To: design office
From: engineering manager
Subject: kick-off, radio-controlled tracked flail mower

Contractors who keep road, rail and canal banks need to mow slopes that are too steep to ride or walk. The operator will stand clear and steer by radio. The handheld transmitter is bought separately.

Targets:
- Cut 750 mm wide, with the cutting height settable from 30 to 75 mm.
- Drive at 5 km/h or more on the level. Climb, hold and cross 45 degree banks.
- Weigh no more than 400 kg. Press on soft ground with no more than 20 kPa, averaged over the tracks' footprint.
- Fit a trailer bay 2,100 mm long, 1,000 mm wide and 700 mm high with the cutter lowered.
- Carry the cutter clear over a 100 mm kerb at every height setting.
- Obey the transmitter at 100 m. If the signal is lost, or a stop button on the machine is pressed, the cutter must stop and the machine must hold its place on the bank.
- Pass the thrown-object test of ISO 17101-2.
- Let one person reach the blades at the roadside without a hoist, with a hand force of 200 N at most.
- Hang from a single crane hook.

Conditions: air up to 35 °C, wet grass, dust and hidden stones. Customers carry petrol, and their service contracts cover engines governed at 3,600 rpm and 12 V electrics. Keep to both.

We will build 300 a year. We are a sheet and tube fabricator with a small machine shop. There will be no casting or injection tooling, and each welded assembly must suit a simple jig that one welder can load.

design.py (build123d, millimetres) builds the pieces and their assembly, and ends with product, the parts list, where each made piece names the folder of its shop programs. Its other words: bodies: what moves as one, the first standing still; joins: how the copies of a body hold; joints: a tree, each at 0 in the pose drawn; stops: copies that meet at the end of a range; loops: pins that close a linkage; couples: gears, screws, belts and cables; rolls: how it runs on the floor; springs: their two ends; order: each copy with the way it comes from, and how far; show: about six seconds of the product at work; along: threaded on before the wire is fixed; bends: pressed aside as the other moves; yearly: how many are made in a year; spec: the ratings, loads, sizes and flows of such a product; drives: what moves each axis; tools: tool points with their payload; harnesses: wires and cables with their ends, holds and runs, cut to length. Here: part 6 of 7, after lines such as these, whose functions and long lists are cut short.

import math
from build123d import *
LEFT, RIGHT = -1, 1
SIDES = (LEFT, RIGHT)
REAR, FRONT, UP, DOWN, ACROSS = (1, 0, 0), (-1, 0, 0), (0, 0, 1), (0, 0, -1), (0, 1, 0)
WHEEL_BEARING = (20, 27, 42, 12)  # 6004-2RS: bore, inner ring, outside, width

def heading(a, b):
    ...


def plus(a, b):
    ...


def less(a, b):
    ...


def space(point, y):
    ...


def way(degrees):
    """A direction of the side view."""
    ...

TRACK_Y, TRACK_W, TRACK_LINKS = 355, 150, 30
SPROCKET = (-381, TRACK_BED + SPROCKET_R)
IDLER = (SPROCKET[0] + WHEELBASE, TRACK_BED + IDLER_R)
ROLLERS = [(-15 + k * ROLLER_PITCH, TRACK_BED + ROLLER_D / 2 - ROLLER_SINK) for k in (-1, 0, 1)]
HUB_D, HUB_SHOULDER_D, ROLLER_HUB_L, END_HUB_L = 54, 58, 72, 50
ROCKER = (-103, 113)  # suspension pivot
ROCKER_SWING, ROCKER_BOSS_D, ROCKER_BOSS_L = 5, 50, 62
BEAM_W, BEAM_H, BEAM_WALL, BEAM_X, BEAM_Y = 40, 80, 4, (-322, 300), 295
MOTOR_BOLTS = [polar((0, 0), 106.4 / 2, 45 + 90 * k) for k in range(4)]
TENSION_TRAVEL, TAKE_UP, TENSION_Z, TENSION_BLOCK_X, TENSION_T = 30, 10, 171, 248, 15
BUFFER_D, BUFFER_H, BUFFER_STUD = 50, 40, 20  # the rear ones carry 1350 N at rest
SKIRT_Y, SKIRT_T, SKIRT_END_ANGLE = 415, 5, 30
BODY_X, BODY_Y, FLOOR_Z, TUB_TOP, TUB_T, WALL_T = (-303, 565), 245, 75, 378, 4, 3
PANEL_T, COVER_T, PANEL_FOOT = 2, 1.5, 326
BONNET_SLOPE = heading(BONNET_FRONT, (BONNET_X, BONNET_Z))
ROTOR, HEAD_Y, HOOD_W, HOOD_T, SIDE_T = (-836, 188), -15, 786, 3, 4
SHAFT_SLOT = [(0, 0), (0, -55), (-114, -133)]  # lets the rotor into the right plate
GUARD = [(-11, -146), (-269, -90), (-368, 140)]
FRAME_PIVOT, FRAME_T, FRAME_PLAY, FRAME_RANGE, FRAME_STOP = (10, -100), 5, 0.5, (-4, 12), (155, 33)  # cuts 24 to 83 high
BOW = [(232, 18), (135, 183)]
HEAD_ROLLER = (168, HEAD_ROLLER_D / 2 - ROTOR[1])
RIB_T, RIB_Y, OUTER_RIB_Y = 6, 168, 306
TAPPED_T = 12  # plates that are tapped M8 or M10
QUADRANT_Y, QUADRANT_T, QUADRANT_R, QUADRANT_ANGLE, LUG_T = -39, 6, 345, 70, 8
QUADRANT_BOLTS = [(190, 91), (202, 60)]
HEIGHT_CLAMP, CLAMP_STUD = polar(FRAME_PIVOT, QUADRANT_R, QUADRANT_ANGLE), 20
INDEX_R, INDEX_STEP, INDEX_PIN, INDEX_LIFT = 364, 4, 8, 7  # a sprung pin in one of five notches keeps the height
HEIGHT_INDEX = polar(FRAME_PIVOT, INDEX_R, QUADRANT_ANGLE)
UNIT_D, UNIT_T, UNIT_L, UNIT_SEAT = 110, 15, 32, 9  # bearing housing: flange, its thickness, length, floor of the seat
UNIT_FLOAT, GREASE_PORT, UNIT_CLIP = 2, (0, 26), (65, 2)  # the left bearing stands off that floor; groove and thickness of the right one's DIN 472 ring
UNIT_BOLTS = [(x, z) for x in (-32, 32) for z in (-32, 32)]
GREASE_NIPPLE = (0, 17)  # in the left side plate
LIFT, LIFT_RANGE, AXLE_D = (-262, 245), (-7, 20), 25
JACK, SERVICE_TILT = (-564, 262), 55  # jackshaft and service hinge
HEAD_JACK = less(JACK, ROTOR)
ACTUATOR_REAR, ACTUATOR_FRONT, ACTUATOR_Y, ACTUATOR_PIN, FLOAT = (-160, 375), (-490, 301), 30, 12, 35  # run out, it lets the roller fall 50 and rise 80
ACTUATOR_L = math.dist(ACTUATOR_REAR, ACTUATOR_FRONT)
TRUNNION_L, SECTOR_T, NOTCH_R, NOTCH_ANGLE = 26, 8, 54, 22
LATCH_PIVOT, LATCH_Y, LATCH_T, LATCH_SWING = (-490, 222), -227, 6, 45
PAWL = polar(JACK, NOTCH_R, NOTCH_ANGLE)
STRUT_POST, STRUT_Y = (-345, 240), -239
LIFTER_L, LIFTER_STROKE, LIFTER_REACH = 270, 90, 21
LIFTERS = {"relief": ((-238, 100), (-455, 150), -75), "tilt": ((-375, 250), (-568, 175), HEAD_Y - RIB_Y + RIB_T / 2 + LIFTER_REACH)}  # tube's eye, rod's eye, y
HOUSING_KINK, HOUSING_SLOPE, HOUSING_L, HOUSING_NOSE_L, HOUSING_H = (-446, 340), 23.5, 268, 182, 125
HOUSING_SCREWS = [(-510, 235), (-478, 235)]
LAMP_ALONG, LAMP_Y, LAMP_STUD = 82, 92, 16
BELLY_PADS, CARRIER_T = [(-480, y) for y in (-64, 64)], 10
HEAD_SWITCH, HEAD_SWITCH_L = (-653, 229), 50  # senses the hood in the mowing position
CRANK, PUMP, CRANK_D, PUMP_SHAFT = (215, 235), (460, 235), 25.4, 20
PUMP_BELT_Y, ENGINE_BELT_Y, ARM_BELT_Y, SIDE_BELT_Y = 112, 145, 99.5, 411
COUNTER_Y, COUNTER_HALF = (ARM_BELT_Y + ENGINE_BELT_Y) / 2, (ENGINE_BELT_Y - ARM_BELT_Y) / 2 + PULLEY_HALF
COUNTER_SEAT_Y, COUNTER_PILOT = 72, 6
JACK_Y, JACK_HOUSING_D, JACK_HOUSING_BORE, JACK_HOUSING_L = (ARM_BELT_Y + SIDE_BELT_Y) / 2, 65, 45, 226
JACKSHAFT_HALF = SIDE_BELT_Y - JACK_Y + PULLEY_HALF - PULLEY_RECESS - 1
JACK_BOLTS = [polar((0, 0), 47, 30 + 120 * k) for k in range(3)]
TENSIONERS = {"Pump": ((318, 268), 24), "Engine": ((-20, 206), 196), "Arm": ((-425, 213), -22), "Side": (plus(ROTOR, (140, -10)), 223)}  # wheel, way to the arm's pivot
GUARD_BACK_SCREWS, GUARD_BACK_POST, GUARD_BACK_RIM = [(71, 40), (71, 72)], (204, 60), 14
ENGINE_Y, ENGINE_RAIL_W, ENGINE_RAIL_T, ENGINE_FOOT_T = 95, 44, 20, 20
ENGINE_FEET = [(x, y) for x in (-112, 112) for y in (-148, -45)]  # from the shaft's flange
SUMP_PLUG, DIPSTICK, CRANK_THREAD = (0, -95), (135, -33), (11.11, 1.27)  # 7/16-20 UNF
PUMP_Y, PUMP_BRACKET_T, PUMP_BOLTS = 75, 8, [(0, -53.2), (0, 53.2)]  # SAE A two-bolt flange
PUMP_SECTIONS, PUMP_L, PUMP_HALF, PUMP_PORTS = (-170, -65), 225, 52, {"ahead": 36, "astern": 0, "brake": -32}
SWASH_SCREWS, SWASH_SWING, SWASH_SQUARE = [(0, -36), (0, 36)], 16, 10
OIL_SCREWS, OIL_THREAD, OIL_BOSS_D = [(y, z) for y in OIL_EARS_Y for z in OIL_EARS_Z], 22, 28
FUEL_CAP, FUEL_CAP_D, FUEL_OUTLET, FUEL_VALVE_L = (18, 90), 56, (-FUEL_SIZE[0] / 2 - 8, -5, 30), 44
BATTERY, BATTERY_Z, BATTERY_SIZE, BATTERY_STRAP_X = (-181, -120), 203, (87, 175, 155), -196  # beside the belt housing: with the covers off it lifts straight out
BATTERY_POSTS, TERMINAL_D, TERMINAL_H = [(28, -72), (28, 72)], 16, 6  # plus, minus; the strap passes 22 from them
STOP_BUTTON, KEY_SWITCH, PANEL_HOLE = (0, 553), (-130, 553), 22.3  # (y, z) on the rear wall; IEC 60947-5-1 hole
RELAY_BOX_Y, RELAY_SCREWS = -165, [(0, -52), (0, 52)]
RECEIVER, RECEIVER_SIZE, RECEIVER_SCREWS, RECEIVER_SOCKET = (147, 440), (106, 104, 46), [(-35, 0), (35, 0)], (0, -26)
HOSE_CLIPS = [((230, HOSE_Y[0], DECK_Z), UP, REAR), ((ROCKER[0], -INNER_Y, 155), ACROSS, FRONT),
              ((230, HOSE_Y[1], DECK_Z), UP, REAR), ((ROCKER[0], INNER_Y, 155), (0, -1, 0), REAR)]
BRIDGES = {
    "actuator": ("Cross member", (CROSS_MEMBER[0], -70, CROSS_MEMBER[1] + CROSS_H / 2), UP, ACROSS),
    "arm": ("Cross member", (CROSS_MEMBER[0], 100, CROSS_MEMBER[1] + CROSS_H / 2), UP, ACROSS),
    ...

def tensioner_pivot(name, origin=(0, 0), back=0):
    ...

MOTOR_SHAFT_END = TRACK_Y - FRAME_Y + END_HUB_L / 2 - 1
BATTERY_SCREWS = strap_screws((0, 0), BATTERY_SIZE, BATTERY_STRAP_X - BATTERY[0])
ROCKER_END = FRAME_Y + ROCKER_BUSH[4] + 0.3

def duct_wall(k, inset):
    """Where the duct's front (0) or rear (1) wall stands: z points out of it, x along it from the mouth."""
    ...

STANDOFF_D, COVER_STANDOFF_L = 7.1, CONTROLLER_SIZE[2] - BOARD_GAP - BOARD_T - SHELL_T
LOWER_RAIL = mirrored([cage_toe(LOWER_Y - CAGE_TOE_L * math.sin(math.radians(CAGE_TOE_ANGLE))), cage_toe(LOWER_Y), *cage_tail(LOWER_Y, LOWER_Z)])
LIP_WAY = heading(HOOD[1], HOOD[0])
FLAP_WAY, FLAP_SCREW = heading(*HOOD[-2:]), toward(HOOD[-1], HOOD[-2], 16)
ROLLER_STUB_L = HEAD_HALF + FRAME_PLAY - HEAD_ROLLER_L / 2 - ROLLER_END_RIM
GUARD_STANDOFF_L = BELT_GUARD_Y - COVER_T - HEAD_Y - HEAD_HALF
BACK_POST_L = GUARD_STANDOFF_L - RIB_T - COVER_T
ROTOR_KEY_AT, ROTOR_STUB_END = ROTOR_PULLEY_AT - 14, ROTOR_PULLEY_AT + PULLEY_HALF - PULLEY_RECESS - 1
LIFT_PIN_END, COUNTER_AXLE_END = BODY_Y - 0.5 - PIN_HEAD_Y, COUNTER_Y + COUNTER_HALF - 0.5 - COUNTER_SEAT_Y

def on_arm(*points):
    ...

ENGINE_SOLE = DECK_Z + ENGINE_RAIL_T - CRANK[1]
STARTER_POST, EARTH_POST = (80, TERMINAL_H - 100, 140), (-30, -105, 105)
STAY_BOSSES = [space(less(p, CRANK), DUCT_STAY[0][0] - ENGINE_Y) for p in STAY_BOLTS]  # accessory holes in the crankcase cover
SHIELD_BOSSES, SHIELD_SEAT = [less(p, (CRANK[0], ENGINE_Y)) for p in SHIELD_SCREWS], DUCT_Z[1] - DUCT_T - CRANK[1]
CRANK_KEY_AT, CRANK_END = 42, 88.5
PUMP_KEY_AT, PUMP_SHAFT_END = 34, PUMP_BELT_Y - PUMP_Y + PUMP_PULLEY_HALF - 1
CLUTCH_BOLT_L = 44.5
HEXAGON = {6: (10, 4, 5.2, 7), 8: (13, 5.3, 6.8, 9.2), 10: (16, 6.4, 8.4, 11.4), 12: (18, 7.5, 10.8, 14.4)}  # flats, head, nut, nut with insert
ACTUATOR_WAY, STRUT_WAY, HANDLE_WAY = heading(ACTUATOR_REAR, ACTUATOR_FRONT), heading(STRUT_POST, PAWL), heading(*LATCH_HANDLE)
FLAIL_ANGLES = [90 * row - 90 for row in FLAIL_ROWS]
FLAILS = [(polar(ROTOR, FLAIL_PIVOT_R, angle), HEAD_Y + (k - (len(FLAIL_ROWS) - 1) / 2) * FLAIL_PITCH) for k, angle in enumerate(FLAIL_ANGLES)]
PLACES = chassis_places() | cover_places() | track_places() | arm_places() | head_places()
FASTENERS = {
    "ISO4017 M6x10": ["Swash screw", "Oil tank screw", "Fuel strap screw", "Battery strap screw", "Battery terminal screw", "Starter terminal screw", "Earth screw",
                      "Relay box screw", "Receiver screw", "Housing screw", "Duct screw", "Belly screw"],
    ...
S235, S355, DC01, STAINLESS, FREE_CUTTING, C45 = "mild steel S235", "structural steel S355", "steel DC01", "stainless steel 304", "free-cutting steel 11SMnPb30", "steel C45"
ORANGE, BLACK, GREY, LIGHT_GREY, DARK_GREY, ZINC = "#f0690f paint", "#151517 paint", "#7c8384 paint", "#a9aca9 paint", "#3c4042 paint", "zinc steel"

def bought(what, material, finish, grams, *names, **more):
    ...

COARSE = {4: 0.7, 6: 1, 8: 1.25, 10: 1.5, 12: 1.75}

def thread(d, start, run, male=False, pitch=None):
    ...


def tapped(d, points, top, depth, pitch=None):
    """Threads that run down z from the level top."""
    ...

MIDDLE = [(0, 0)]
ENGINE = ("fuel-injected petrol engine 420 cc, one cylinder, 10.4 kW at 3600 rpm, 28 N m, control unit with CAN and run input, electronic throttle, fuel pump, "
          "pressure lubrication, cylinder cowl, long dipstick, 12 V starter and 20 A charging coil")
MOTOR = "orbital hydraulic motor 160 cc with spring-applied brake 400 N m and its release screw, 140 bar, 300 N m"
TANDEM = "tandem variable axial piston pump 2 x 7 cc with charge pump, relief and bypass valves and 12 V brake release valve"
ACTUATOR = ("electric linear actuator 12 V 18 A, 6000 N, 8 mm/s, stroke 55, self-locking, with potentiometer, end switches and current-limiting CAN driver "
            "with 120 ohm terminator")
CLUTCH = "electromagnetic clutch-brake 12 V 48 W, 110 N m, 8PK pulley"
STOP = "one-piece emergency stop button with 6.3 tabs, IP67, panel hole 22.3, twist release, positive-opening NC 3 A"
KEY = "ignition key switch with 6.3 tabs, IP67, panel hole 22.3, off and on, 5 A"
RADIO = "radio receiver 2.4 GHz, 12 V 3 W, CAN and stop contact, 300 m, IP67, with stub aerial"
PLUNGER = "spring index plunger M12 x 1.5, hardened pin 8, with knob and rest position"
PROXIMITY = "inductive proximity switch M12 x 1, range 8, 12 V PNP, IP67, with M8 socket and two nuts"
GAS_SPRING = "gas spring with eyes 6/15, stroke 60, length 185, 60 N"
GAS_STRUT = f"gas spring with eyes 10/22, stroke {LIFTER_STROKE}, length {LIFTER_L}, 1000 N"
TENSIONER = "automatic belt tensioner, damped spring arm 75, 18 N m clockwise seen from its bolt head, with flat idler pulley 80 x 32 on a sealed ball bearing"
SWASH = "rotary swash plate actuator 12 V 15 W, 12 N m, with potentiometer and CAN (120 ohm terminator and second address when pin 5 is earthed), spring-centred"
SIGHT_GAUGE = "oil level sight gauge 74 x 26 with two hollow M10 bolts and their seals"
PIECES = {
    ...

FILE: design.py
    **bought("circlip DIN472 62 x 2", "spring steel", "blackened steel", 11, "Bearing circlip", flexible=True),
    **bought("circlip DIN471 25 x 1.2", "spring steel", "blackened steel", 2, "Latch clip", flexible=True),
    **bought("radial shaft lip seal 32 x 42 x 4", "rubber NBR", "black rubber", 4, "Rotor seal"),
    **bought("hexagon bolt 7/16-20 UNF x 1 3/4, grade 8, thread lock", "steel", ZINC, 44, "Clutch bolt"),
    **bought("endless rubber track belt 150 x 72 x 30 with steel cords and cores", "rubber", "black rubber", 13500, "Rubber track"),
    **bought(MOTOR, "cast iron", BLACK, 9200, "Track motor"), **bought(MOTOR, "hardened steel", "steel", 750, "Track motor shaft"),
    **bought(ENGINE, "cast aluminium", "aluminium", 31000, "Engine block"), **bought(ENGINE, "pressed steel", BLACK, 3200, "Engine covers"),
    **bought(ENGINE, "aluminised steel", "steel", 2200, "Engine silencer"), **bought(ENGINE, "forged steel", "steel", 600, "Crankshaft"),
    **bought(CLUTCH, "steel", ZINC, 2900, "Clutch rotor"), **bought(CLUTCH, "steel", BLACK, 1400, "Clutch coil"),
    **bought(TANDEM, "cast aluminium", "aluminium", 9500, "Tandem pump"), **bought(TANDEM, "hardened steel", "steel", 200, "Pump shaft"),
    **bought(TANDEM, "hardened steel", "steel", 45, "Swash trunnion"),
    **bought(SWASH, "cast aluminium", BLACK, 480, "Swash actuator"), **bought(SWASH, "steel", "steel", 70, "Swash actuator hub"),
    **bought("spin-on hydraulic oil filter 10 micron, M20 x 1.5", "steel", "white paint", 300, "Oil filter"),
    **bought(SIGHT_GAUGE, "pa6", "#9aa896 plastic", 30, "Oil gauge"), **bought(SIGHT_GAUGE, "steel", ZINC, 25, "Gauge bolt"),
    **bought("push-lock hose nipple M22 x 1.5 for hose 12, with bonded seal", "steel", ZINC, 55, "Hose nipple"),
    **bought("push-lock hose nipple M22 x 1.5 for hose 19, with bonded seal", "steel", ZINC, 50, "Suction nipple"),
    **bought("rubber-lined hose clamp DIN3016 30 x 20", "steel", ZINC, 30, "Hose clip"),
    **bought("wedge-lock washer pair DIN25201 for M6", "stainless steel", "stainless steel", 1, "Shield washer"),
    **bought("self-adhesive silicone sponge strip 10 x 6, 360 long", "foam", "black rubber", 6, "Duct seal"),
    **bought("breather filler cap M22 x 1.5 with 0.2 bar valve and splash guard", "pa6", "black plastic", 20, "Breather cap"),
    **bought("fuel tank 5 l with sealed cap (vacuum relief), outlet and vent port", "HDPE", "white plastic", 750, "Fuel tank"),
    **bought("roll-over vent valve with float and grommet, for hole 20 and hose 5", "POM", "black plastic", 15, "Vent valve"),
    **bought("push-in rubber grommet 10 x 14 x 4", "rubber NBR", "black rubber", 2, "Pipe grommet"),
    **bought("fuel shut-off solenoid valve 12 V 8 W, normally closed, with filter, M10 x 1", "brass", "brass", 140, "Fuel valve"),
    **bought("filler spill collar 110 for neck 56, with drain", "rubber NBR", "black rubber", 100, "Spill collar"),
    **bought("oil cooler 190 x 190, 45 W/K, with suction fan 12 V 60 W, hose elbows and drain plug", "aluminium", BLACK, 2900, "Oil cooler"),
    **bought("sealed AGM battery 12 V 18 Ah, M6 terminals", "ABS", "dark grey plastic", 6000, "Battery"),
    **bought("insulating terminal boot for post 16", "rubber EPDM", "red rubber", 6, "Terminal boot"),
    **bought("sealed fuse and relay box 12 V: two main relays 50 A in series, blade fuses 25 A, 20 A and 3 A", "pa6", "black plastic", 280, "Relay box"),
    **bought(ACTUATOR, "aluminium and zinc", "aluminium", 1500, "Lift actuator"), **bought(ACTUATOR, "stainless steel", "chrome", 450, "Lift actuator rod"),
    **bought(RADIO, "pa6", "#8b9396 plastic", 420, "Radio receiver"), **bought(RADIO, "brass", "chrome", 35, "Aerial socket"),
    **bought(RADIO, "TPE", "black plastic", 15, "Aerial"),
    **bought("LED work lamp 12 V 10 W, IP67, M10 stud with M8 socket", "cast aluminium", BLACK, 260, "Work lamp"),
    **bought(STOP, "pa6", "yellow plastic", 40, "Stop button body"), **bought(STOP, "pa6", "red plastic", 14, "Stop button head"),
    **bought(STOP, "pa6", "grey plastic", 4, "Stop button nut"),
    **bought(KEY, "pa6", "black plastic", 32, "Key switch body"), **bought(KEY, "zinc alloy", "chrome", 24, "Key switch lock"),
    **bought(KEY, "pa6", "grey plastic", 3, "Key switch nut"),
    **bought(PLUNGER, "steel", ZINC, 30, "Index plunger"), **bought(PLUNGER, "hardened steel", BLACK, 22, "Index pin"),
    **bought(PROXIMITY, "stainless steel", "stainless steel", 22, "Head switch"), **bought(PROXIMITY, "stainless steel", "stainless steel", 4, "Head switch nut"),
    **bought(GAS_STRUT, "steel", BLACK, 170, "Gas strut tube"), **bought(GAS_STRUT, "steel", "chrome", 95, "Gas strut rod"),
    **bought(GAS_SPRING, "steel", GREY, 55, "Gas spring tube"), **bought(GAS_SPRING, "steel", "chrome", 25, "Gas spring rod"),
    **bought(TENSIONER, "steel", ZINC, 420, *(f"{name} tensioner hub" for name in TENSIONERS)),
    **bought(TENSIONER, "steel", ZINC, 280, *(f"{name} tensioner wheel" for name in TENSIONERS)),
    **bought("ribbed belt 6PK 840", "rubber", "black rubber", 95, "Pump belt"),
    **bought("ribbed belt 8PK 1285", "rubber", "black rubber", 195, "Engine belt"),
    **bought("ribbed belt 8PK 940", "rubber", "black rubber", 140, "Arm belt"),
    **bought("ribbed belt 8PK 925", "rubber", "black rubber", 140, "Side belt"),
    **bought("flanged sintered bush 30 x 38 x 20, flange 46 x 4", "sintered bronze", "bronze", 70, "Outer rocker bush", "Inner rocker bush"),
    **bought("flanged sintered bush 25 x 32 x 25, flange 39 x 3.5", "sintered bronze", "bronze", 60, "Arm bush"),
    **bought("wrapped bush 60 x 65 x 25, PTFE-lined bronze", "bronze", "bronze", 95, "Hinge bush"),
    **bought("shim washer DIN988 25 x 35 x 2", "steel", "bright steel", 7, "Arm shim"),
    **bought("rubber buffer 50 x 40, 70 Shore A, with M10 stud", "rubber", "black rubber", 125, "Rubber buffer"),
    **bought("parallel key DIN6885 A 10 x 8 x 45", C45, "bright steel", 27, "Sprocket key"),
    **bought("parallel key DIN6885 A 8 x 7 x 32", C45, "bright steel", 13, "Jackshaft key", "Rotor key"),
    **bought("parallel key DIN6885 A 6 x 6 x 25", C45, "bright steel", 7, "Pump key"),
    **bought("parallel key 1/4 inch x 70", C45, "bright steel", 22, "Crank key"),
    **bought("adjustable clamping lever M10 x 20, lever 66 mm, zinc", "zinc alloy", "chrome", 130, "Clamping lever"),
    **bought("star knob 30, 15 high, with M6 x 12 stud", "pa6", "black plastic", 14, "Bonnet knob"),
    **bought("push-on handle grip for flat bar 20 x 6", "rubber EPDM", "black rubber", 40, "Lever grip"),
    **bought("ribbed rubber plug for tube 28 x 2", "rubber EPDM", "grey rubber", 4, "Rail plug"),
    **bought("link chain DIN5685-A 4 x 19, 3 links, painted", "mild steel", ORANGE, 17, "Side chain"),
    **bought("sealing washer 4 x 9 x 1.2", "rubber EPDM", "black rubber", 0.1, "Sealing washer"),
    **bought("cone-head grease nipple M6 x 1", "zinc steel", ZINC, 3, "Grease nipple"),
    **bought("grease nipple on a 70 mm line with banjo M6 x 1", "zinc steel", ZINC, 16, "Grease line"),
}

THREADS = {
    "Battery frame": tapped(6, BATTERY_SCREWS, LUG_T, LUG_T),
    "Relay pad": tapped(6, RELAY_SCREWS, LUG_T, LUG_T),
    "Tensioner bracket": tapped(10, MIDDLE, CARRIER_T, CARRIER_T),
    "Shelf lug": [thread(6, (0, 0, 0), (0, -12, 0))],
    "Cage lug": tapped(10, MIDDLE, TAPPED_T / 2, TAPPED_T),
    "Pivot stub": tapped(12, MIDDLE, ROCKER_END - BODY_Y, 25),
    "Roller axle": tapped(10, MIDDLE, SKIRT_Y - SKIRT_T - TRACK_Y - 0.5, 25),
    "Idler axle": tapped(10, MIDDLE, END_HUB_L / 2 - 0.5, 25),
    "Tension lug": tapped(12, MIDDLE, TENSION_T, TENSION_T),
    "Tank boss": tapped(OIL_THREAD, MIDDLE, 12, 14, 1.5),
    "Lift pin": tapped(12, MIDDLE, LIFT_PIN_END, 22),
    "Counter axle": tapped(12, MIDDLE, -COUNTER_PILOT, -26) + tapped(10, MIDDLE, COUNTER_AXLE_END, 26),
    "Jackshaft": [t for s in SIDES for t in tapped(10, MIDDLE, s * JACKSHAFT_HALF, s * 26)],
    "Housing bracket": tapped(6, on_arm(*HOUSING_SCREWS), RIB_T / 2, RIB_T),
    "Tensioner carrier": tapped(6, on_arm(*HOUSING_SCREWS), CARRIER_T / 2, CARRIER_T) + tapped(10, [tensioner_pivot("Arm", LIFT)], CARRIER_T / 2, CARRIER_T),
    "Left side plate": tapped(6, [GREASE_NIPPLE], SIDE_T / 2, SIDE_T),
    "Guard pad": tapped(6, GUARD_BACK_SCREWS, RIB_T, RIB_T),
    "Back post": tapped(6, MIDDLE, BACK_POST_L, 15),
    "Outer rib": tapped(8, [plus(HEAD_JACK, p) for p in JACK_BOLTS], TAPPED_T / 2, TAPPED_T),
    "Quadrant foot": tapped(10, QUADRANT_BOLTS, TAPPED_T / 2, TAPPED_T),
    "Bow lug": tapped(10, MIDDLE, TAPPED_T / 2, TAPPED_T) + tapped(12, [less(HEIGHT_INDEX, HEIGHT_CLAMP)], TAPPED_T / 2, TAPPED_T, 1.5),
    "Head roller stub": tapped(10, MIDDLE, ROLLER_STUB_L, ROLLER_STUB_L + WHEEL_BEARING[3]),

    "Rotor drive stub": tapped(10, MIDDLE, ROTOR_STUB_END, 25),
    "Rotor bearing housing": tapped(10, UNIT_BOLTS, 0, -UNIT_T) + tapped(6, [GREASE_PORT], 0, -UNIT_SEAT),
    "Track motor": tapped(10, MOTOR_BOLTS, 0, 20),
    "Track motor shaft": tapped(12, MIDDLE, MOTOR_SHAFT_END, 26),
    "Crankshaft": tapped(CRANK_THREAD[0], MIDDLE, CRANK_END, 26, CRANK_THREAD[1]),
    "Pump shaft": tapped(8, MIDDLE, PUMP_SHAFT_END, 22),
    "Engine block": [thread(6, STARTER_POST, (0, -14, 0)), thread(6, EARTH_POST, (0, 0, -14)), *tapped(10, ENGINE_FEET, ENGINE_SOLE, -ENGINE_FOOT_T),
                     *(thread(8, boss, (0, -16, 0)) for boss in STAY_BOSSES)],
    "Engine silencer": tapped(6, SHIELD_BOSSES, SHIELD_SEAT, 12),
    "Fuel tank": [thread(10, FUEL_OUTLET, (9, 0, 0), pitch=1)],
    "Head switch": [thread(12, (0, 0, 0), (0, 0, HEAD_SWITCH_L), True, 1)],
    "Head switch nut": tapped(12, MIDDLE, 4, 4, 1),
    "Tandem pump": [*(thread(10, space(p, 0), (0, -18, 0)) for p in PUMP_BOLTS), thread(20, (0, -PUMP_L, 0), (0, -12, 0), True, 1.5),
                    *tapped(6, [(x, y + section) for section in PUMP_SECTIONS for x, y in SWASH_SCREWS], PUMP_HALF, 12)],
    "Oil filter": tapped(20, MIDDLE, 0, -14, 1.5),
    "Battery": tapped(6, BATTERY_POSTS, BATTERY_SIZE[2] + TERMINAL_H, 14),
    "Radio receiver": tapped(6, RECEIVER_SCREWS, 0, -12),
    "Rubber buffer": [thread(10, (0, 0, BUFFER_H), (0, 0, BUFFER_STUD), True)],
    **{name: [thread(d, (0, 0, 0), (0, 0, -length), True, pitch)] for name, d, length, pitch in (
        ("Clamping lever", 10, CLAMP_STUD, 1.5), ("Work lamp", 10, LAMP_STUD, 1.5), ("Gauge bolt", 10, 30, 1.5), ("Bonnet knob", 6, 12, 1), ("Grease nipple", 6, 5.5, 1),
        *((name, OIL_THREAD, 10, 1.5) for name in ("Breather cap", "Hose nipple", "Suction nipple")), ("Stop button body", 22, 13, 1.5), ("Key switch body", 22, 13, 1.5),
        ("Clutch bolt", CRANK_THREAD[0], CLUTCH_BOLT_L, CRANK_THREAD[1]), ("Grease line", 6, 5.5, 1), ("Fuel valve", 10, 8, 1), ("Index plunger", 12, TAPPED_T - 1, 1.5))},
    **{name: tapped(d, MIDDLE, 0, -HEXAGON[d][2]) for d in (6, 10) for name in FASTENERS[f"DIN929 M{d} weld nut"]},
    **{name: tapped(22, MIDDLE, 6, 6, 1.5) for name in ("Stop button nut", "Key switch nut")},
}
for name, d, length, grams in (("Cover standoff", 4, COVER_STANDOFF_L, 10), ("Guard standoff", 6, GUARD_STANDOFF_L, 32)):
    PIECES |= bought(f"hexagon standoff M{d} x {length:g}, male and female", "steel", ZINC, grams, name)
    THREADS[name] = [thread(d, (0, 0, 0), (0, 0, -8), True), *tapped(d, MIDDLE, length, 14)]
for name, threads in THREADS.items():
    PIECES[name]["threads"] = threads


def every(*names):
    return [f"{name}-{k + 1}" for name in names for k in range(len(PLACES[name]))]


def share(k, of, *names):
    """The copies of these pieces that belong to number k of so many like units."""
    return [copy for name in names for copy in every(name)[k * len(PLACES[name]) // of:(k + 1) * len(PLACES[name]) // of]]


def on_side(s, *names):
    return share(SIDES.index(s), 2, *names)


def bridges_on(*names):
    return [copy for copy, (on, *_) in zip(every("Tie bridge"), BRIDGES.values()) if on in names]


SIDE_NAMES = dict(zip(SIDES, ("left", "right")))
ROAD_ROLLERS = [(f"{SIDE_NAMES[s]} roller {n + 1}", s, p) for s in SIDES for n, p in enumerate(ROLLERS)]
BODIES = {
    "chassis": every("Tub"),
    "crankshaft": every("Crankshaft", "Crank key", "Crank pulley", "Clutch rotor", "Clutch end plate", "Clutch bolt"),
    "pump shaft": every("Pump shaft", "Pump key", "Pump pulley", "Pump pulley end plate", "Pump pulley bolt"),
    "pump tensioner": every("Pump tensioner wheel"),
    "engine tensioner": every("Engine tensioner wheel"),
    "countershaft": every("Counter pulley", "Counter bearing outer"),
    "lift arm": [*every("Arm cheek", "Arm tube", "Arm tube cap", "Arm boss", "Arm bush", "Hinge boss", "Hinge bush", "Lift lever", "Housing bracket", "Arm belt",
                        "Arm tensioner hub", "Arm tensioner bolt", "Tensioner carrier", "Belt housing", "Housing nose", "Housing end", "Housing screw", "Work lamp",
                        "Lamp nut", "Latch post", "Strut post", "Latch clip", "Belly pad", "Belly pan", "Belly screw", "Head switch", "Head switch nut", "Arm lug",
                        "Lifter post", "Inspection cover", "Inspection screw", "Inspection nut"),
                 "Strut clip-1", "Lifter pin-2", "Lifter clip-2", "Lifter clip-3", *bridges_on("Belt housing", "Housing nose")],
    **{f"{name} strut {part}": [f"Gas strut {part}-{k}"] for k, name in enumerate(LIFTERS, 1) for part in ("tube", "rod")},
    "arm tensioner": every("Arm tensioner wheel"),
    "actuator": ["Lift actuator-1", "Actuator pin-1", "Actuator clip-1"],
    "actuator rod": ["Lift actuator rod-1", "Actuator pin-2", "Actuator clip-2"],
    "latch": every("Latch lever", "Latch link", "Latch hub", "Lever grip", "Pawl pin") + ["Strut clip-2"],
    "gas spring rod": every("Gas spring rod"),
    "gas spring tube": every("Gas spring tube"),
    "head": every("Hood", "Left side plate", "Right side plate", "Left rib", "Right rib", "Outer rib", "Front guard", "Guard strip", "Tube cap", "Side chain",
                  "Guard screw", "Guard nut", "Curtain", "Curtain strip", "Curtain screw", "Curtain nut", "Frame bush", "Frame washer", "Frame bolt", "Frame nut",
                  "Stop screw", "Stop nut", "Quadrant foot", "Height quadrant", "Quadrant bolt", "Rotor bearing housing", "Rotor bearing outer", "Bearing washer",
                  "Bearing bolt", "Grease nipple", "Side belt", "Side tensioner hub", "Side tensioner bolt", "Side tensioner nut", "Belt guard", "Guard pad",
                  "Guard back", "Back screw", "Back post", "Guard standoff", "Standoff nut", "Belt guard screw", "Jackshaft housing", "Jackshaft flange",
                  "Jackshaft flange bolt", "Jackshaft bearing outer", "Hinge trunnion", "Latch sector", "Trunnion screw", "Trunnion nut", "Bearing circlip",
                  "Slot cover", "Grease line", "Curtain bar", "Rear flap", "Flap strip", "Flap screw", "Flap nut", "Bearing screw", "Rotor seal")
    + ["Lifter pin-3", "Lifter clip-4"],
    "jackshaft": every("Jackshaft", "Jackshaft spacer", "Jackshaft bearing inner", "Pulley spacer", "Jackshaft key", "Jackshaft pulley", "Jackshaft end plate",
                       "Jackshaft bolt"),
    "side tensioner": every("Side tensioner wheel"),
    "rotor": every("Rotor tube", "Rotor end disc", "Rotor inner disc", "Wrap ring", "Rotor stub", "Rotor drive stub", "Flail lug", "Flail bush", "Flail bolt",
                   "Flail nut", "Rotor bearing inner", "Rotor spacer", "Rotor key", "Rotor pulley", "Rotor pulley end plate", "Rotor pulley bolt"),
    **{f"flail {k + 1}": [blade] for k, blade in enumerate(every("Flail"))},
    "roller frame": every("Roller frame plate", "Right frame plate", "Skid strip", "Roller bow", "Bow gusset", "Bow cap", "Bow lug", "Clamp washer",
                          "Clamping lever", "Head roller stub", "Head roller screw", "Head roller bearing inner", "Index plunger"),
    "index pin": every("Index pin"),
    "head roller": every("Head roller", "Head roller end", "Head roller bearing outer"),
    "stop button": every("Stop button head"),
    "key": every("Key switch lock"),
    **{name: share(k, len(ROAD_ROLLERS), "Roller hub", "Roller disc", "Roller bearing outer") for k, (name, _, _) in enumerate(ROAD_ROLLERS)},
}
for s, side in SIDE_NAMES.items():
    BODIES |= {
        f"{side} track frame": on_side(s, "Track beam", "Rocker boss", "Outer rocker bush", "Inner rocker bush", "Motor plate", "Track motor", "Motor bolt",
                                       "Roller axle", "Roller bearing inner", "Roller spacer", "Outer spacer", "Roller screw", "Tension block", "Rubber track")
        + every(f"{side.title()} outer beam"),
        f"{side} sprocket": on_side(s, "Track motor shaft", "Sprocket key", "Sprocket hub", "Sprocket", "Sprocket washer", "Sprocket bolt"),
        f"{side} swash plate": on_side(s, "Swash trunnion", "Swash actuator hub"),
        f"{side} tension screw": on_side(s, "Tension screw", "Tension nut"),
        f"{side} lock nut": on_side(s, "Tension lock nut"),
        f"{side} idler slide": on_side(s, "Tension slider", "Tension lug", "Idler plate", "Idler axle", "Idler bearing inner", "Idler spacer",
                                       "Idler end plate", "Idler bolt"),
        f"{side} idler": on_side(s, "Idler hub", "Idler wheel", "Idler bearing outer"),
    }


def joined(how, base, *names):
    """Each copy of these pieces, joined to the copy of the base that it belongs to."""
    bases = every(base)
    return [[copy, bases[k], how] for k in range(len(bases)) for copy in share(k, len(bases), *names)]


def paired(how, name, *bases):
    return [[copy, base, how] for copy, base in zip(every(name), every(*bases))]


# Steel is MAG welded; the cage, the oil tank and the thin covers are TIG welded, the grilles spot welded
JOINS = [
    *joined("weld", "Tub", "Front wall", "Rear wall", "Pivot stub", "Buffer bracket", "Cross member", "Engine rail", "Pump bracket", "Spring post",
            "Battery stand", "Tensioner bracket", "Tow eye", "Shelf lug", "Floor lug", "Collar plate", "Counter bracket", "Tub rib", "Floor rib"),
    *joined("weld", "Engine rail", "Floor rib"), ["Pump bracket-1", "Floor rib-2", "weld"],
    *joined("weld", "Collar plate", "Axle collar"), *paired("weld", "Cooler guard nut", "Tub", "Tub", "Rear wall", "Rear wall"),
    *joined("weld", "Battery stand", "Battery frame"), *joined("weld", "Cage lug", "Lift stop"), *joined("weld", "Pump bracket", "Pump tensioner nut"),
    *joined("weld", "Duct floor", "Air chute", "Duct stay", "Duct nut"), *joined("weld", "Air chute", "Duct stay"), *joined("weld", "Heat shield", "Duct wall"),
    *paired("weld", "Lifter pin", "Floor lug", "Arm lug", "Left rib"),
    *paired("weld", "Belly pad", "Housing bracket", "Tensioner carrier"),
    *joined("weld", "Pivot tube", "Pivot stub", "Tensioner bracket"), *joined("weld", "Cross member", "Actuator anchor", "Relay pad", "Counter bracket"),
    *joined("weld", "Front wall", "Cage lug", "Pulley guard", "Collar plate", "Apron nut"),
    *joined("weld", "Rear wall", "Weld nut", "Pump bracket", "Tow eye"), *joined("weld", "Oil tank pan", "Oil tank shell", "Oil tank back", "Oil tank baffle", "Gauge nut"),
    *joined("weld", "Oil tank shell", "Oil tank back", "Oil tank baffle"), *paired("weld", "Tank boss", "Oil tank pan", "Oil tank pan", "Oil tank shell"),
    *joined("weld", "Bonnet", "Top grille", "Front grille"), *joined("weld", "Tail pipe flange", "Tail pipe"),
    *joined("weld", "Lower rail", "Upper rail", "Side post", "Rear post", "Cage plate", "Cage tab"),
    *joined("weld", "Upper rail", "Side post", "Rear post", "Crossbar"), *joined("weld", "Crossbar", "Lashing eye"),
    *joined("weld", "Track beam", "Rocker boss", "Motor plate", "Roller axle", "Tension block"), *joined("weld", "Tension slider", "Tension lug", "Idler plate"),
    *joined("weld", "Idler plate", "Idler axle"), *joined("weld", "Sprocket hub", "Sprocket"), *joined("weld", "Idler hub", "Idler wheel"),
    *joined("weld", "Roller hub", "Roller disc"),
    *joined("weld", "Arm tube", "Arm tube cap", "Arm cheek", "Lift lever", "Housing bracket", "Tensioner carrier", "Arm lug"),
    *joined("weld", "Arm cheek", "Arm boss", "Hinge boss"),
    *[[post, "Arm cheek-1", "weld"] for post in every("Latch post", "Strut post", "Lifter post")],
    *joined("weld", "Housing nose", "Belt housing", "Housing end"), *joined("weld", "Latch lever", "Pawl pin", "Latch hub"),
    *joined("weld", "Latch link", "Pawl pin", "Latch hub"),
    *joined("weld", "Hood", "Left side plate", "Right side plate", "Left rib", "Right rib", "Outer rib", "Quadrant foot"),
    *joined("weld", "Left side plate", "Curtain bar"), *joined("weld", "Right side plate", "Guard pad", "Curtain bar", "Side tensioner nut"),
    *joined("weld", "Guard back", "Back post"), *joined("weld", "Front guard", "Guard strip", "Tube cap"),
    *paired("weld", "Tie bridge", *(on for on, *_ in BRIDGES.values())),
    *joined("weld", "Roller bow", "Bow cap", "Roller frame plate", "Right frame plate", "Bow lug", "Bow gusset"),
    *paired("weld", "Skid strip", "Roller frame plate", "Right frame plate"), *joined("weld", "Head roller", "Head roller end"),
    *joined("weld", "Jackshaft housing", "Jackshaft flange"),
    *joined("weld", "Rotor tube", "Rotor end disc", "Rotor inner disc", "Flail lug"), *joined("weld", "Rotor end disc", "Wrap ring"),
    *[[disc, stub, "weld"] for s, stub in zip(SIDES, every("Rotor stub", "Rotor drive stub")) for disc in on_side(s, "Rotor end disc", "Rotor inner disc")],
    *paired("press", "Rotor bearing inner", "Rotor stub", "Rotor drive stub"), *joined("press", "Fuel tank", "Spill collar", "Vent valve"),
    *joined("press", "Spill collar", "Spill pipe"),
    *joined("press", "Roller hub", "Roller bearing outer"), *joined("press", "Idler hub", "Idler bearing outer"),
    *joined("press", "Head roller end", "Head roller bearing outer"), *joined("press", "Counter pulley", "Counter bearing outer"),
    *joined("press", "Jackshaft", "Jackshaft bearing inner"), *joined("press", "Rocker boss", "Outer rocker bush", "Inner rocker bush"),
    *joined("press", "Arm boss", "Arm bush"), *joined("press", "Hinge boss", "Hinge bush"), ["Rotor seal-1", "Rotor bearing housing-2", "press"],
    *joined("press", "Rear wall", "Knob nut", "Rear grille nut", "Cooler nut"), *joined("press", "Tank shelf", "Fuel strap nut"),
    *joined("press", "Oil tank back", "Oil tank nut"), *joined("press", "Left panel", "Left panel nut"),
    *joined("press", "Right panel", "Right panel nut", "Tail pipe nut"), *joined("press", "Equipment tray", "Tray nut", "Board standoff"),
    *joined("press", "Nose panel", "Nose nut", "Bonnet nut"), *joined("press", "Right side plate", "Standoff nut"),
    *joined("press", "Lower rail", "Rail plug"), *joined("press", "Latch lever", "Lever grip"), *joined("press", "Belt housing", "Inspection nut"),
    *joined("glue", "Equipment tray", "Controller gasket"), *joined("glue", "Right panel", "Duct seal"), *paired("glue", "Strap pad", "Fuel tank strap", "Battery strap"),
    *joined("glue", "Oil tank shell", "Tank insulation"), *joined("linked", "Guard strip", "Side chain"), *paired("press", "Terminal boot", "Battery", "Engine block"),
]


def hinge(name, on, point, y, moves=None, **more):
    """A hinge across the machine; a positive turn lifts what lies ahead of it."""
    return {"name": name, "type": "hinge", "on": on, "moves": moves or name, "at": list(space(point, y)), "axis": [0, 1, 0], **more}


def slide(name, on, point, y, axis, travel, moves=None, **more):
    return {**hinge(name, on, point, y, moves), "type": "slide", "axis": list(axis), "range": list(travel), **more}


def screwed(mm):
    """Degrees that an M12 thread turns to go so far."""
    return int(360 * mm / COARSE[12])


def belt_drive(follows, drive, wheel, driver, band, **more):
    return {"follows": follows, "drive": drive, "between": [wheel, driver], "belt": band, **more}


ACTUATOR_CLOSED, ACTUATOR_STROKE = 296.5, 55
JOINTS = [
    hinge("crankshaft", "chassis", CRANK, ENGINE_Y),
    hinge("pump shaft", "chassis", PUMP, PUMP_Y),
    hinge("pump tensioner", "chassis", TENSIONERS["Pump"][0], PUMP_BELT_Y),
    hinge("engine tensioner", "chassis", TENSIONERS["Engine"][0], ENGINE_BELT_Y),
    hinge("countershaft", "chassis", LIFT, COUNTER_Y),
    hinge("head lift", "chassis", LIFT, 0, "lift arm", range=LIFT_RANGE),  # the actuator's whole stroke
    hinge("actuator", "chassis", ACTUATOR_REAR, ACTUATOR_Y),
    slide("actuator rod", "actuator", ACTUATOR_FRONT, ACTUATOR_Y, way(ACTUATOR_WAY), [ACTUATOR_CLOSED + run - ACTUATOR_L for run in (0, ACTUATOR_STROKE)]),
    hinge("arm tensioner", "lift arm", TENSIONERS["Arm"][0], ARM_BELT_Y),
    hinge("latch", "lift arm", LATCH_PIVOT, LATCH_Y, range=[0, LATCH_SWING], holds_by="hand"),  # its gas spring pushes it shut
    hinge("gas spring rod", "lift arm", STRUT_POST, STRUT_Y),
    slide("gas spring tube", "gas spring rod", PAWL, STRUT_Y, way(STRUT_WAY), (-49, 11)),
    hinge("service tilt", "lift arm", JACK, 0, "head", range=[0, SERVICE_TILT], after={"latch": LATCH_SWING, "head lift": 12},
          holds_by=["Pawl pin-1", "Latch sector-1"]),  # latched at both ends, and held by its gas strut and one hand between them
    hinge("jackshaft", "head", JACK, JACK_Y),
    hinge("side tensioner", "head", TENSIONERS["Side"][0], SIDE_BELT_Y),
    hinge("rotor", "head", ROTOR, HEAD_Y),
    *[hinge(f"flail {k + 1}", "rotor", *FLAILS[k // 2], slack=True) for k in range(2 * len(FLAILS))],
    hinge("cutting height", "head", plus(ROTOR, FRAME_PIVOT), HEAD_Y, "roller frame", range=FRAME_RANGE, after={"head lift": 12, "index pin": INDEX_LIFT},
          holds_by=["Index pin-1", "Height quadrant-1"]),  # the clamping lever takes up the play
    slide("index pin", "roller frame", plus(ROTOR, HEIGHT_INDEX), QUADRANT_Y, ACROSS, (0, INDEX_LIFT)),
    hinge("head roller", "roller frame", plus(ROTOR, HEAD_ROLLER), HEAD_Y),
    slide("stop button", "chassis", (BODY_X[1], STOP_BUTTON[1]), STOP_BUTTON[0], FRONT, (0, 5)),
    hinge("key", "chassis", (BODY_X[1], KEY_SWITCH[1]), KEY_SWITCH[0], axis=REAR, range=[0, 90]),
]
LIFTER_LOOPS = []
for (name, (foot, tip, y)), on, moved in zip(LIFTERS.items(), ("chassis", "lift arm"), ("lift arm", "head")):
    out = LIFTER_L - math.dist(foot, tip)
    JOINTS += [hinge(f"{name} strut tube", on, foot, y), slide(f"{name} strut rod", f"{name} strut tube", tip, y, way(heading(foot, tip)), (out - LIFTER_STROKE, out))]
    LIFTER_LOOPS.append({"between": [f"{name} strut rod", moved], "at": list(space(tip, y)), "axis": [0, 1, 0]})
COUPLES = [
    belt_drive("pump tensioner", "crankshaft", "Pump tensioner wheel-1", "Crank pulley-1", "Pump belt-1", crossed=True),
    belt_drive("pump shaft", "crankshaft", "Pump pulley-1", "Crank pulley-1", "Pump belt-1"),
    belt_drive("countershaft", "crankshaft", "Counter pulley-1", "Clutch rotor-1", "Engine belt-1"),
    belt_drive("engine tensioner", "crankshaft", "Engine tensioner wheel-1", "Clutch rotor-1", "Engine belt-1", crossed=True),
    belt_drive("jackshaft", "countershaft", "Jackshaft pulley-1", "Counter pulley-1", "Arm belt-1"),
    belt_drive("arm tensioner", "countershaft", "Arm tensioner wheel-1", "Counter pulley-1", "Arm belt-1", crossed=True),
    belt_drive("rotor", "jackshaft", "Rotor pulley-1", "Jackshaft pulley-2", "Side belt-1"),
    belt_drive("side tensioner", "jackshaft", "Side tensioner wheel-1", "Jackshaft pulley-2", "Side belt-1", crossed=True),
]
DRIVES = [
    {"joint": "crankshaft", "by": ["Engine block-1", "Crankshaft-1"], "rated": 27, "peak": 28, "speed": 3600 * 6},
    {"joint": "head lift", "by": ["Lift actuator-1", "Lift actuator rod-1"], "rated": 570, "peak": 570, "speed": 4, "brake": True},  # 6 kN on a lever of 95 to 130 mm
]
for s, side in SIDE_NAMES.items():
    frame, (sprocket, idler, track, lug, screw) = f"{side} track frame", on_side(s, "Sprocket", "Idler wheel", "Rubber track", "Tension lug", "Tension screw")
    JOINTS += [
        # The ground rocks each frame against its rubber buffers
        hinge(f"{side} suspension", "chassis", ROCKER, s * BEAM_Y, frame, range=[-ROCKER_SWING, ROCKER_SWING], holds_by="load"),
        hinge(f"{side} swash plate", "chassis", plus(PUMP, (0, PUMP_HALF)), PUMP_Y + PUMP_SECTIONS[SIDES.index(s)], axis=UP, range=[-SWASH_SWING, SWASH_SWING]),
        hinge(f"{side} sprocket", frame, SPROCKET, s * TRACK_Y),
        hinge(f"{side} tension screw", frame, (TENSION_BLOCK_X, TENSION_Z), s * BEAM_Y, axis=REAR,
              range=[-screwed(TAKE_UP), screwed(TENSION_TRAVEL)], after={f"{side} lock nut": screwed(TAKE_UP)}),
        hinge(f"{side} lock nut", f"{side} tension screw", (TENSION_BLOCK_X, TENSION_Z), s * BEAM_Y, type="screw", axis=REAR, pitch=COARSE[12],
              range=[0, screwed(25)], comes_out=True),  # tight against the lug, it keeps the setting
        slide(f"{side} idler slide", frame, (BEAM_X[1], ROCKER[1]), s * BEAM_Y, REAR, (-TENSION_TRAVEL, TAKE_UP)),
        hinge(f"{side} idler", f"{side} idler slide", IDLER, s * TRACK_Y),
    ]
    COUPLES += [belt_drive(f"{side} idler", f"{side} sprocket", idler, sprocket, track),
                {"follows": f"{side} idler slide", "drive": f"{side} tension screw", "ratio": -COARSE[12] / 360, "between": [lug, screw]}]
    # 100 and 140 bar, 5.8 km/h. The engine drives each motor through its pump, at the ratio that the swash plate sets
    DRIVES.append({"joint": f"{side} sprocket", "by": on_side(s, "Track motor", "Track motor shaft"), "rated": 215, "peak": 300, "speed": 900, "brake": True})
    DRIVES.append({"joint": f"{side} swash plate", "by": on_side(s, "Swash actuator", "Swash actuator hub"), "rated": 8, "peak": 12, "speed": 45})
for k, (name, s, p) in enumerate(ROAD_ROLLERS):
    JOINTS.append(hinge(name, f"{SIDE_NAMES[s]} track frame", p, s * TRACK_Y))
    COUPLES.append(belt_drive(name, f"{SIDE_NAMES[s]} sprocket", share(k, len(ROAD_ROLLERS), "Roller disc")[0], *on_side(s, "Sprocket", "Rubber track")))


def put(names, source=None, travel=60):
    """A step of the assembly. names: pieces (all their copies) or a list of copies; source: a side or a direction."""
    names = [copy for name in names.split(", ") for copy in ([name] if name[0] == "@" else every(name))] if isinstance(names, str) else names
    return {"put": names} | ({} if source is None else {"from": [0, source, 0] if isinstance(source, int) else list(source), "travel": travel})


def in_turn(source, travel, *names):
    return [put(name, source, travel) for name in names]


def singly(source, travel, *names):
    return [put([copy], source, travel) for copy in every(*names)]


def led_in(names, *moves):
    return put(names) | {"path": [list(move) for move in moves]}


def wound(names):
    """An endless belt or track is laid round its wheels while they are slackened"""
    return put(names) | {"in_place": "wound"}


def from_outside(travel, *names):
    return [put(on_side(s, name), s, travel) for name in names for s in SIDES]


def from_inside(travel, *names):
    return [put(on_side(s, name), -s, travel) for name in names for s in SIDES]


def group(name, *steps):
    return {"group": name, "steps": list(steps)}


def bearings(name, k, of, s, spacer=()):
    """The two bearings of a hub whose z points to side s, with what lies between them."""
    near, far = zip(share(k, of, f"{name} bearing inner"), share(k, of, f"{name} bearing outer"))
    return [put(list(near), -s, 70), *[put([copy], s, 290) for copy in spacer], put(list(far), s, 70)]


def track_order(s):
    side, n = SIDE_NAMES[s], SIDES.index(s)

    def step(name, source=None, travel=80):
        return put(on_side(s, *name.split(", ")), source, travel)

    rollers = [(k, name) for k, (name, roller_side, _) in enumerate(ROAD_ROLLERS) if roller_side == s]
    count = len(ROAD_ROLLERS)
    return [
        *[group(name, put(share(k, count, "Roller hub")), *[put([disc], end * s) for disc, end in zip(share(k, count, "Roller disc"), SIDES)],
                *bearings("Roller", k, count, s, share(k, count, "Roller spacer"))) for k, name in rollers],
        group(f"{side} sprocket", step("Sprocket hub"), step("Sprocket", s)),
        group(f"{side} idler", step("Idler hub"), step("Idler wheel", s), *bearings("Idler", n, 2, s, on_side(s, "Idler spacer"))),
        group(f"{side} slide", step("Idler plate"), step("Idler axle", s), step("Tension slider", -s), step("Tension lug", UP),
              put(f"@{side} idler", s), step("Idler end plate", s), step("Idler bolt", s)),
        group(f"{side} track unit", step("Track beam"), step("Rocker boss", -s), step("Roller axle", s), step("Motor plate", s), step("Tension block", UP),
              step("Outer rocker bush", s), step("Inner rocker bush", -s), step("Track motor, Track motor shaft", -s), step("Motor bolt", s),
              step("Sprocket key", REAR, 20), put(f"@{side} sprocket", s), step("Sprocket washer", s), step("Sprocket bolt", s),
              *[put(f"@{name}", s, 100) for _, name in rollers],
              step("Tension screw", FRONT, 130), *[put([nut], REAR, 115) for nut in on_side(s, "Tension nut")], put(f"@{side} slide", REAR, 110),
              step("Tension lock nut", REAR, 30), wound(on_side(s, "Rubber track"))),
        put(f"@{side} track unit", s, 220), step("Rocker washer", s), step("Rocker bolt", s),
        step("Outer spacer", s), put(f"{side.title()} outer beam", s), step("Roller screw", s),
    ]


def rotor_order():
    count, steps = len(FLAILS), []
    for s, stub in zip(SIDES, ("Rotor stub", "Rotor drive stub")):
        steps.append(group(f"{SIDE_NAMES[s]} rotor end", put(stub), put(on_side(s, "Rotor end disc"), -s, 90),
                           put(on_side(s, "Rotor inner disc"), -s), put(on_side(s, "Wrap ring"), s)))
        steps.append(group(f"{SIDE_NAMES[s]} rotor bearing", put(on_side(s, "Rotor bearing housing")), put(on_side(s, "Rotor bearing inner", "Rotor bearing outer"), -s),
                           *[put("Bearing circlip", LEFT), put("Rotor seal", RIGHT)] * (s == RIGHT)))
    for k, (_, y) in enumerate(FLAILS):
        out = LEFT if y < HEAD_Y else RIGHT
        steps.append(group(f"flail pair {k + 1}", put(share(k, count, "Flail bush")), *[put([blade], end, 20) for blade, end in zip(share(k, count, "Flail"), (out, -out))]))
    rows = {angle: [k for k in range(count) if FLAIL_ANGLES[k] == angle] for angle in FLAIL_ANGLES}
    return steps + [group(
        "rotor", put("Rotor tube"), *[put(f"@{SIDE_NAMES[s]} rotor end", s, 90) for s in SIDES],
        *[put([lug for k in row for lug in share(k, count, "Flail lug")], way(angle)) for angle, row in rows.items()],
        *[put(f"@flail pair {k + 1}", way(angle)) for k, angle in enumerate(FLAIL_ANGLES)],
        *[led_in([copy], (0, s * travel, 0), Vector(way(angle + 90)) * 170) for name, travel in (("Flail bolt", 37), ("Flail nut", -18))
          for s in SIDES for copy, angle in zip(every(name), FLAIL_ANGLES) if copy in on_side(s, name)],
        *[put(f"@{SIDE_NAMES[s]} rotor bearing", s, 90) for s in SIDES])]


LIP_OUT, LIP_IN, SLOPE_OUT, SLOPE_IN = way(LIP_WAY - 90), way(LIP_WAY + 90), way(BONNET_SLOPE + 90), way(BONNET_SLOPE - 90)
TOES = [tuple((Vector(end) - Vector(knee)).normalized()) for end, knee in (LOWER_RAIL[:2], LOWER_RAIL[:-3:-1])]
# Each weldment is ground and coated between its last welded piece and the next step
ORDER = [
    # The welded chassis
    put("Tub"), group("floor lug", put("Floor lug"), put(["Lifter pin-1"], RIGHT)), group("pump bracket", put("Pump bracket"), put("Pump tensioner nut", LEFT)),
    *in_turn(UP, 300, "@floor lug", "Battery stand"), *from_inside(40, "Collar plate", "Axle collar"), *in_turn(UP, 300, "Battery frame", "Tow eye", "Shelf lug"),
    group("pivot axle", put("Pivot tube"), *from_outside(50, "Pivot stub")),
    put("@pivot axle", LEFT, 600), *from_outside(50, "Buffer bracket", "Tub rib"), put("Spring post", LEFT), put(every("Cooler guard nut")[:2], UP),
    *in_turn(UP, 300, "Engine rail", "Floor rib", "@pump bracket", "Tensioner bracket", "Counter bracket", "Cross member", "Actuator anchor", "Relay pad"),
    group("front wall", put("Front wall"), put("Apron nut", REAR)), *in_turn(FRONT, 30, "@front wall", "Cage lug"), *from_outside(50, "Lift stop"), put("Pulley guard", FRONT),
    group("rear wall", put("Rear wall"), put(every("Weld nut") + every("Cooler guard nut")[2:], FRONT)), put("@rear wall", REAR), put(bridges_on("Cross member"), UP),
    put("Knob nut", DOWN, 20), *in_turn(FRONT, 60, "Rear grille nut", "Cooler nut"), put("Rubber buffer", DOWN), put("Buffer nut", UP), put("Pipe grommet", UP, 20),
    *[put([screw], -Vector(up), 30) for screw, (_, up, _) in zip(every("Clip screw"), HOSE_CLIPS)],
    *[led_in([copy], Vector(up) * 30, (90, 0, 0), (0, 0, 400)) for copy, (_, up, _) in zip(every("Hose clip", "Clip nut"), 2 * HOSE_CLIPS)],
    *[led_in(names, (0, out, 0), (80, 0, 0), (0, 0, 400)) for names, out in (("Engine tensioner hub, Engine tensioner wheel", 6), ("Engine tensioner bolt", 60))],
    # Pumps, tanks and engine
    group("pump", put("Tandem pump, Pump shaft, Swash trunnion"), put("Pump key", REAR, 20),
          *[put(on_side(s, "Swash actuator", "Swash actuator hub"), UP) for s in SIDES], put("Swash screw", UP)),
    led_in("@pump", (0, -52, 0), (0, 0, 45), (-130, 0, 0), (0, 0, 405)),
    *[led_in([copy], (0, 70, 0), (0, 0, 400)) for copy in every("Pump washer", "Pump bolt")],
    *singly(RIGHT, 40, "Pump pulley", "Pump pulley end plate", "Pump pulley bolt"),
    *in_turn(RIGHT, 60, "Pump tensioner hub, Pump tensioner wheel", "Pump tensioner bolt"),
    led_in("Oil filter", (0, -14, 0), (200, 0, 0)), *in_turn(REAR, 20, "Rear grille", "Rear grille screw"),
    group("shelf", put("Tank shelf"), put(bridges_on("Tank shelf"), DOWN), put("Fuel strap nut", DOWN, 20)),
    led_in("@shelf", (0, 0, 70), (-60, 0, 0), (0, 0, 200)), put("Shelf screw", UP), *in_turn(REAR, 60, "Oil cooler", "Cooler screw", "Cooler guard"),
    *[put(share(k, 2, "Cooler guard bolt"), source, 30) for k, source in enumerate((DOWN, REAR))],
    group("oil tank", put("Oil tank pan"), put(every("Tank boss")[:2], DOWN), put("Gauge nut", RIGHT), put("Oil tank shell", UP, 180),
          *in_turn(REAR, 80, "Oil tank baffle", "Oil tank back"), put(every("Tank boss")[2:], UP),
          *[put([bridge], source) for bridge, source in zip(bridges_on("Oil tank shell"), (FRONT, UP))],
          put("Oil tank nut", FRONT), put("Breather cap", UP), put("Suction nipple, Hose nipple", DOWN), put("Tank insulation", FRONT)),
    led_in("@oil tank", (0, 0, 38), (-60, 0, 0), (0, 0, 220)), put("Oil tank screw", REAR),
    put("Stop button body, Stop button head", REAR), put("Key switch body, Key switch lock", REAR),
    *in_turn(FRONT, 40, "Stop button nut", "Key switch nut"),
    group("duct floor", put("Duct floor"), *in_turn(DOWN, 60, "Air chute", "Duct stay"), put("Duct nut", UP)), group("heat shield", put("Heat shield"), put("Duct wall", DOWN)),
    group("engine", put("Engine block, Engine covers, Engine silencer, Crankshaft"), put("Crank key", REAR, 20),
          *in_turn(RIGHT, 110, "Crank pulley", "Clutch rotor, Clutch coil", "Clutch end plate", "Clutch bolt"),
          put("Starter terminal screw", RIGHT, 20), put("Earth screw", UP, 20), *in_turn(UP, 130, "@heat shield", "Shield washer", "Shield screw"),
          put("@duct floor", RIGHT, 260), put("Duct stay bolt", RIGHT, 30), *[put(share(k, 2, "Duct screw"), duct_wall(k, 0).z_dir) for k in (0, 1)]),
    put("@engine", UP, 480),
    *in_turn(DOWN, 50, "Engine washer", "Engine bolt"),
    led_in("Stay nut", (0, -10, 0), (58, 0, 0), (0, 0, 400)), put("Clutch stay", RIGHT), wound("Pump belt"),
    *[group(name.lower(), put(name), put([pad], DOWN, 200)) for name, pad in zip(("Fuel tank strap", "Battery strap"), every("Strap pad"))],
    group("fuel tank", put("Fuel tank"), put("Fuel valve", FRONT), put("Vent valve", UP)), group("spill collar", put("Spill collar"), put("Spill pipe", RIGHT, 20)),
    *in_turn(UP, 300, "@fuel tank", "@fuel tank strap", "Fuel strap screw"), put("@spill collar", UP, 520),
    *in_turn(UP, 20, "Relay box", "Relay box screw"),
    # The lift arm on its pins, and the countershaft on its bracket
    group("arm", put("Arm tube"), put("Lift lever", LEFT, 260), *in_turn(LEFT, 240, "Housing bracket", "Arm lug"), put("Tensioner carrier", RIGHT, 240),
          *from_outside(40, "Arm cheek", "Arm boss", "Hinge boss"),
          *from_outside(20, "Arm tube cap"), put("Latch post, Strut post", LEFT), put(["Lifter post-1", "Lifter pin-2"], RIGHT, 20), put("Belly pad", DOWN),
          *from_outside(40, "Arm bush", "Hinge bush"),
          *in_turn(LEFT, 20, "Arm tensioner hub, Arm tensioner wheel"), put("Arm tensioner bolt", LEFT, 350)),
    put("@arm", FRONT, 120), put("Arm shim", UP, 200), *from_inside(65, "Lift pin"), *from_outside(40, "Axle washer", "Axle bolt"),
    group("countershaft", put("Counter pulley"), *bearings("Counter", 0, 1, RIGHT, every("Counter spacer")), put("Counter axle", LEFT, 100),
          *in_turn(RIGHT, 40, "Counter pulley washer", "Counter pulley bolt")),
    led_in("@countershaft", (0, COUNTER_PILOT + 1, 0), (25, 0, 0), (0, 0, 200)), *in_turn(LEFT, 40, "Counter axle washer", "Counter axle bolt"),
    wound("Arm belt"), wound("Engine belt"),
    led_in(share(0, 2, "Gas strut tube", "Gas strut rod"), (0, 12, 0), (0, 0, 47), (-90, 0, 16), (0, 0, 300)),
    put(share(0, 2, "Lifter clip"), UP, 20),  # each strut goes on run out, with its joint raised
    *in_turn(DOWN, 290, "Side apron", "Strut apron"), *singly(FRONT, 18, "Apron washer", "Apron screw"),
    put("Lift actuator, Lift actuator rod", way(ACTUATOR_WAY - 90), 150), put("Actuator pin", LEFT, 40), put("Actuator clip", UP, 30),
    # The head
    *rotor_order(),
    group("guard", put("Front guard"), *from_inside(20, "Guard strip"), put("Tube cap", way(heading(GUARD[1], GUARD[0]))),
          put("Side chain") | {"in_place": "opened"}),  # its first link is cut, hooked in and welded shut
    group("head roller", put("Head roller"), *from_outside(30, "Head roller end"),
          *[put(on_side(s, "Head roller bearing inner", "Head roller bearing outer"), s) for s in SIDES], *from_outside(30, "Head roller stub")),
    group("roller frame", put("Roller bow"), *in_turn(way(heading(BOW[1], BOW[0])), 60, "Bow cap", "Bow gusset"),
          put("Roller frame plate", LEFT, 20), put("Right frame plate", RIGHT, 20), *from_outside(20, "Skid strip"),
          put("Bow lug", way(heading(BOW[1], HEIGHT_CLAMP))), put("@head roller", DOWN, 90), *from_outside(30, "Head roller screw")),
    group("head", put("Hood"), put("Left side plate", LEFT), put("Right side plate", RIGHT), put("Left rib, Right rib, Outer rib, Quadrant foot", way(40)),
          put("Curtain bar", DOWN), put(["Lifter pin-3"], RIGHT, 20), put("Guard pad", RIGHT), *in_turn(LEFT, 20, "Side tensioner nut", "Standoff nut"),
          led_in("@rotor", *(space(less(b, a), 0) for a, b in zip(SHAFT_SLOT, SHAFT_SLOT[1:])), (0, 0, -200)),
          *in_turn(RIGHT, 60, "Grease line", "Slot cover"), put(every("Bearing washer")[:4], LEFT), put(every("Bearing washer")[4:], RIGHT),
          put("Bearing screw", LEFT, 30), put("Bearing bolt", RIGHT, 30), put("Grease nipple", LEFT),
          *in_turn(way(FLAP_WAY), 80, "Rear flap", "Flap strip"), put("Flap screw", way(FLAP_WAY + 90), 30), put("Flap nut", way(FLAP_WAY - 90), 12),
          *in_turn(LIP_OUT, 30, "Curtain", "Curtain strip", "Curtain screw"), put("Curtain nut", LIP_IN, 15),
          put("@guard", FRONT, 400), *from_outside(30, "Guard screw"),
          *[led_in([nut], (0, -14 * s, 0), (x, 0, 0), (0, 0, -250)) for s in SIDES for nut, x in zip(on_side(s, "Guard nut")[::-1], (-60, 1, 1, 30))],
          put("@roller frame", REAR, 250), *from_outside(35, "Frame bush", "Frame washer", "Frame bolt", "Stop screw"), *from_inside(19, "Frame nut"),
          *[led_in(on_side(s, "Stop nut"), (0, -19 * s, 0), (-90, 0, -270)) for s in SIDES],
          *in_turn(LEFT, 30, "Height quadrant", "Quadrant bolt", "Clamp washer", "Clamping lever"), put("Index plunger, Index pin", RIGHT, 30)),
    group("sector", put("Latch sector"), put("Trunnion screw", LEFT)),
    group("latch", put("Latch hub"), put("Latch link", RIGHT), *in_turn(LEFT, 60, "Latch lever", "Pawl pin"), put("Lever grip", way(HANDLE_WAY), 120),
          put("@sector", way(NOTCH_ANGLE + 175), 40)),
    put("@head", FRONT, 250), *in_turn(LEFT, 80, "Hinge trunnion", "@latch"), put("Trunnion nut", RIGHT, 20),
    put(share(1, 2, "Gas strut tube", "Gas strut rod"), RIGHT, 12), put(share(1, 2, "Lifter clip"), UP, 20),

    group("jackshaft housing", put("Jackshaft housing"), put("Jackshaft flange", RIGHT, 80)),
    group("jackshaft", put("Jackshaft"), *bearings("Jackshaft", 0, 1, RIGHT, [*every("Jackshaft spacer"), "@jackshaft housing"]),
          *from_outside(60, "Pulley spacer"), put("Jackshaft key", REAR, 20)),
    put("@jackshaft", RIGHT, 340), put("Jackshaft flange bolt", RIGHT, 20),
    group("guard back", put("Guard back"), put("Back post", RIGHT)), *in_turn(RIGHT, 70, "@guard back", "Back screw"),
    *from_outside(47, "Jackshaft pulley", "Jackshaft end plate", "Jackshaft bolt"),
    put("Rotor spacer", RIGHT), put("Rotor key", REAR, 6), *in_turn(RIGHT, 65, "Rotor pulley", "Rotor pulley end plate", "Rotor pulley bolt"),
    *in_turn(RIGHT, 65, "Side tensioner hub, Side tensioner wheel", "Side tensioner bolt"),
    wound("Side belt"), *in_turn(RIGHT, 60, "Guard standoff", "Belt guard", "Belt guard screw"),
    put("Latch clip", LEFT, 50), put("Gas spring tube, Gas spring rod", LEFT, 20), put("Strut clip", way(STRUT_WAY - 90), 20), put("Relief spring", LEFT),
    group("belt housing", put("Housing nose"), put("Belt housing", REAR), put("Housing end", FRONT), put(bridges_on("Belt housing", "Housing nose"), DOWN, 200),
          put("Head switch", FRONT), *[put([nut], source, 30) for nut, source in zip(every("Head switch nut"), (FRONT, REAR))],
          put("Inspection nut", way(HOUSING_SLOPE - 90), 20), *in_turn(way(HOUSING_SLOPE + 90), 60, "Inspection cover", "Inspection screw", "Work lamp"),
          put("Lamp nut", way(HOUSING_SLOPE - 90), 20)),
    put("@belt housing", UP, 250), *from_outside(12, "Housing screw"),
    put("Battery", UP, 300), *[led_in(name, (0, 0, 20), (20, 0, 0), (0, 0, 280)) for name in ("@battery strap", "Battery strap screw")],
    put("Battery terminal screw", UP, 300),
    # The track units
    *track_order(LEFT), *track_order(RIGHT),
    # Controls, covers and cage
    group("left panel", put("Left panel"), put("Left panel nut", RIGHT)),
    group("left side", put("Equipment tray"), put(bridges_on("Equipment tray"), RIGHT), *in_turn(RIGHT, 20, "Tray nut", "Board standoff"),
          put("Radio receiver, Aerial socket, Aerial", LEFT), put("Receiver screw", RIGHT),
          *in_turn(LEFT, 60, "Controller gasket", "Controller board", "Cover standoff", "Controller cover", "Sealing washer", "Controller screw",
                   "@left panel", "Tray screw")),
    put("@left side", UP, 250), *[put([boot], source, 25) for boot, source in zip(every("Terminal boot"), (UP, RIGHT))],
    group("right side", put("Right panel"), *in_turn(LEFT, 60, "Right panel nut, Tail pipe nut", "Duct seal")), led_in("@right side", (0, 0, TUB_TOP - PANEL_FOOT + 1), (0, 100, 0)),
    *from_outside(25, "Panel screw"),
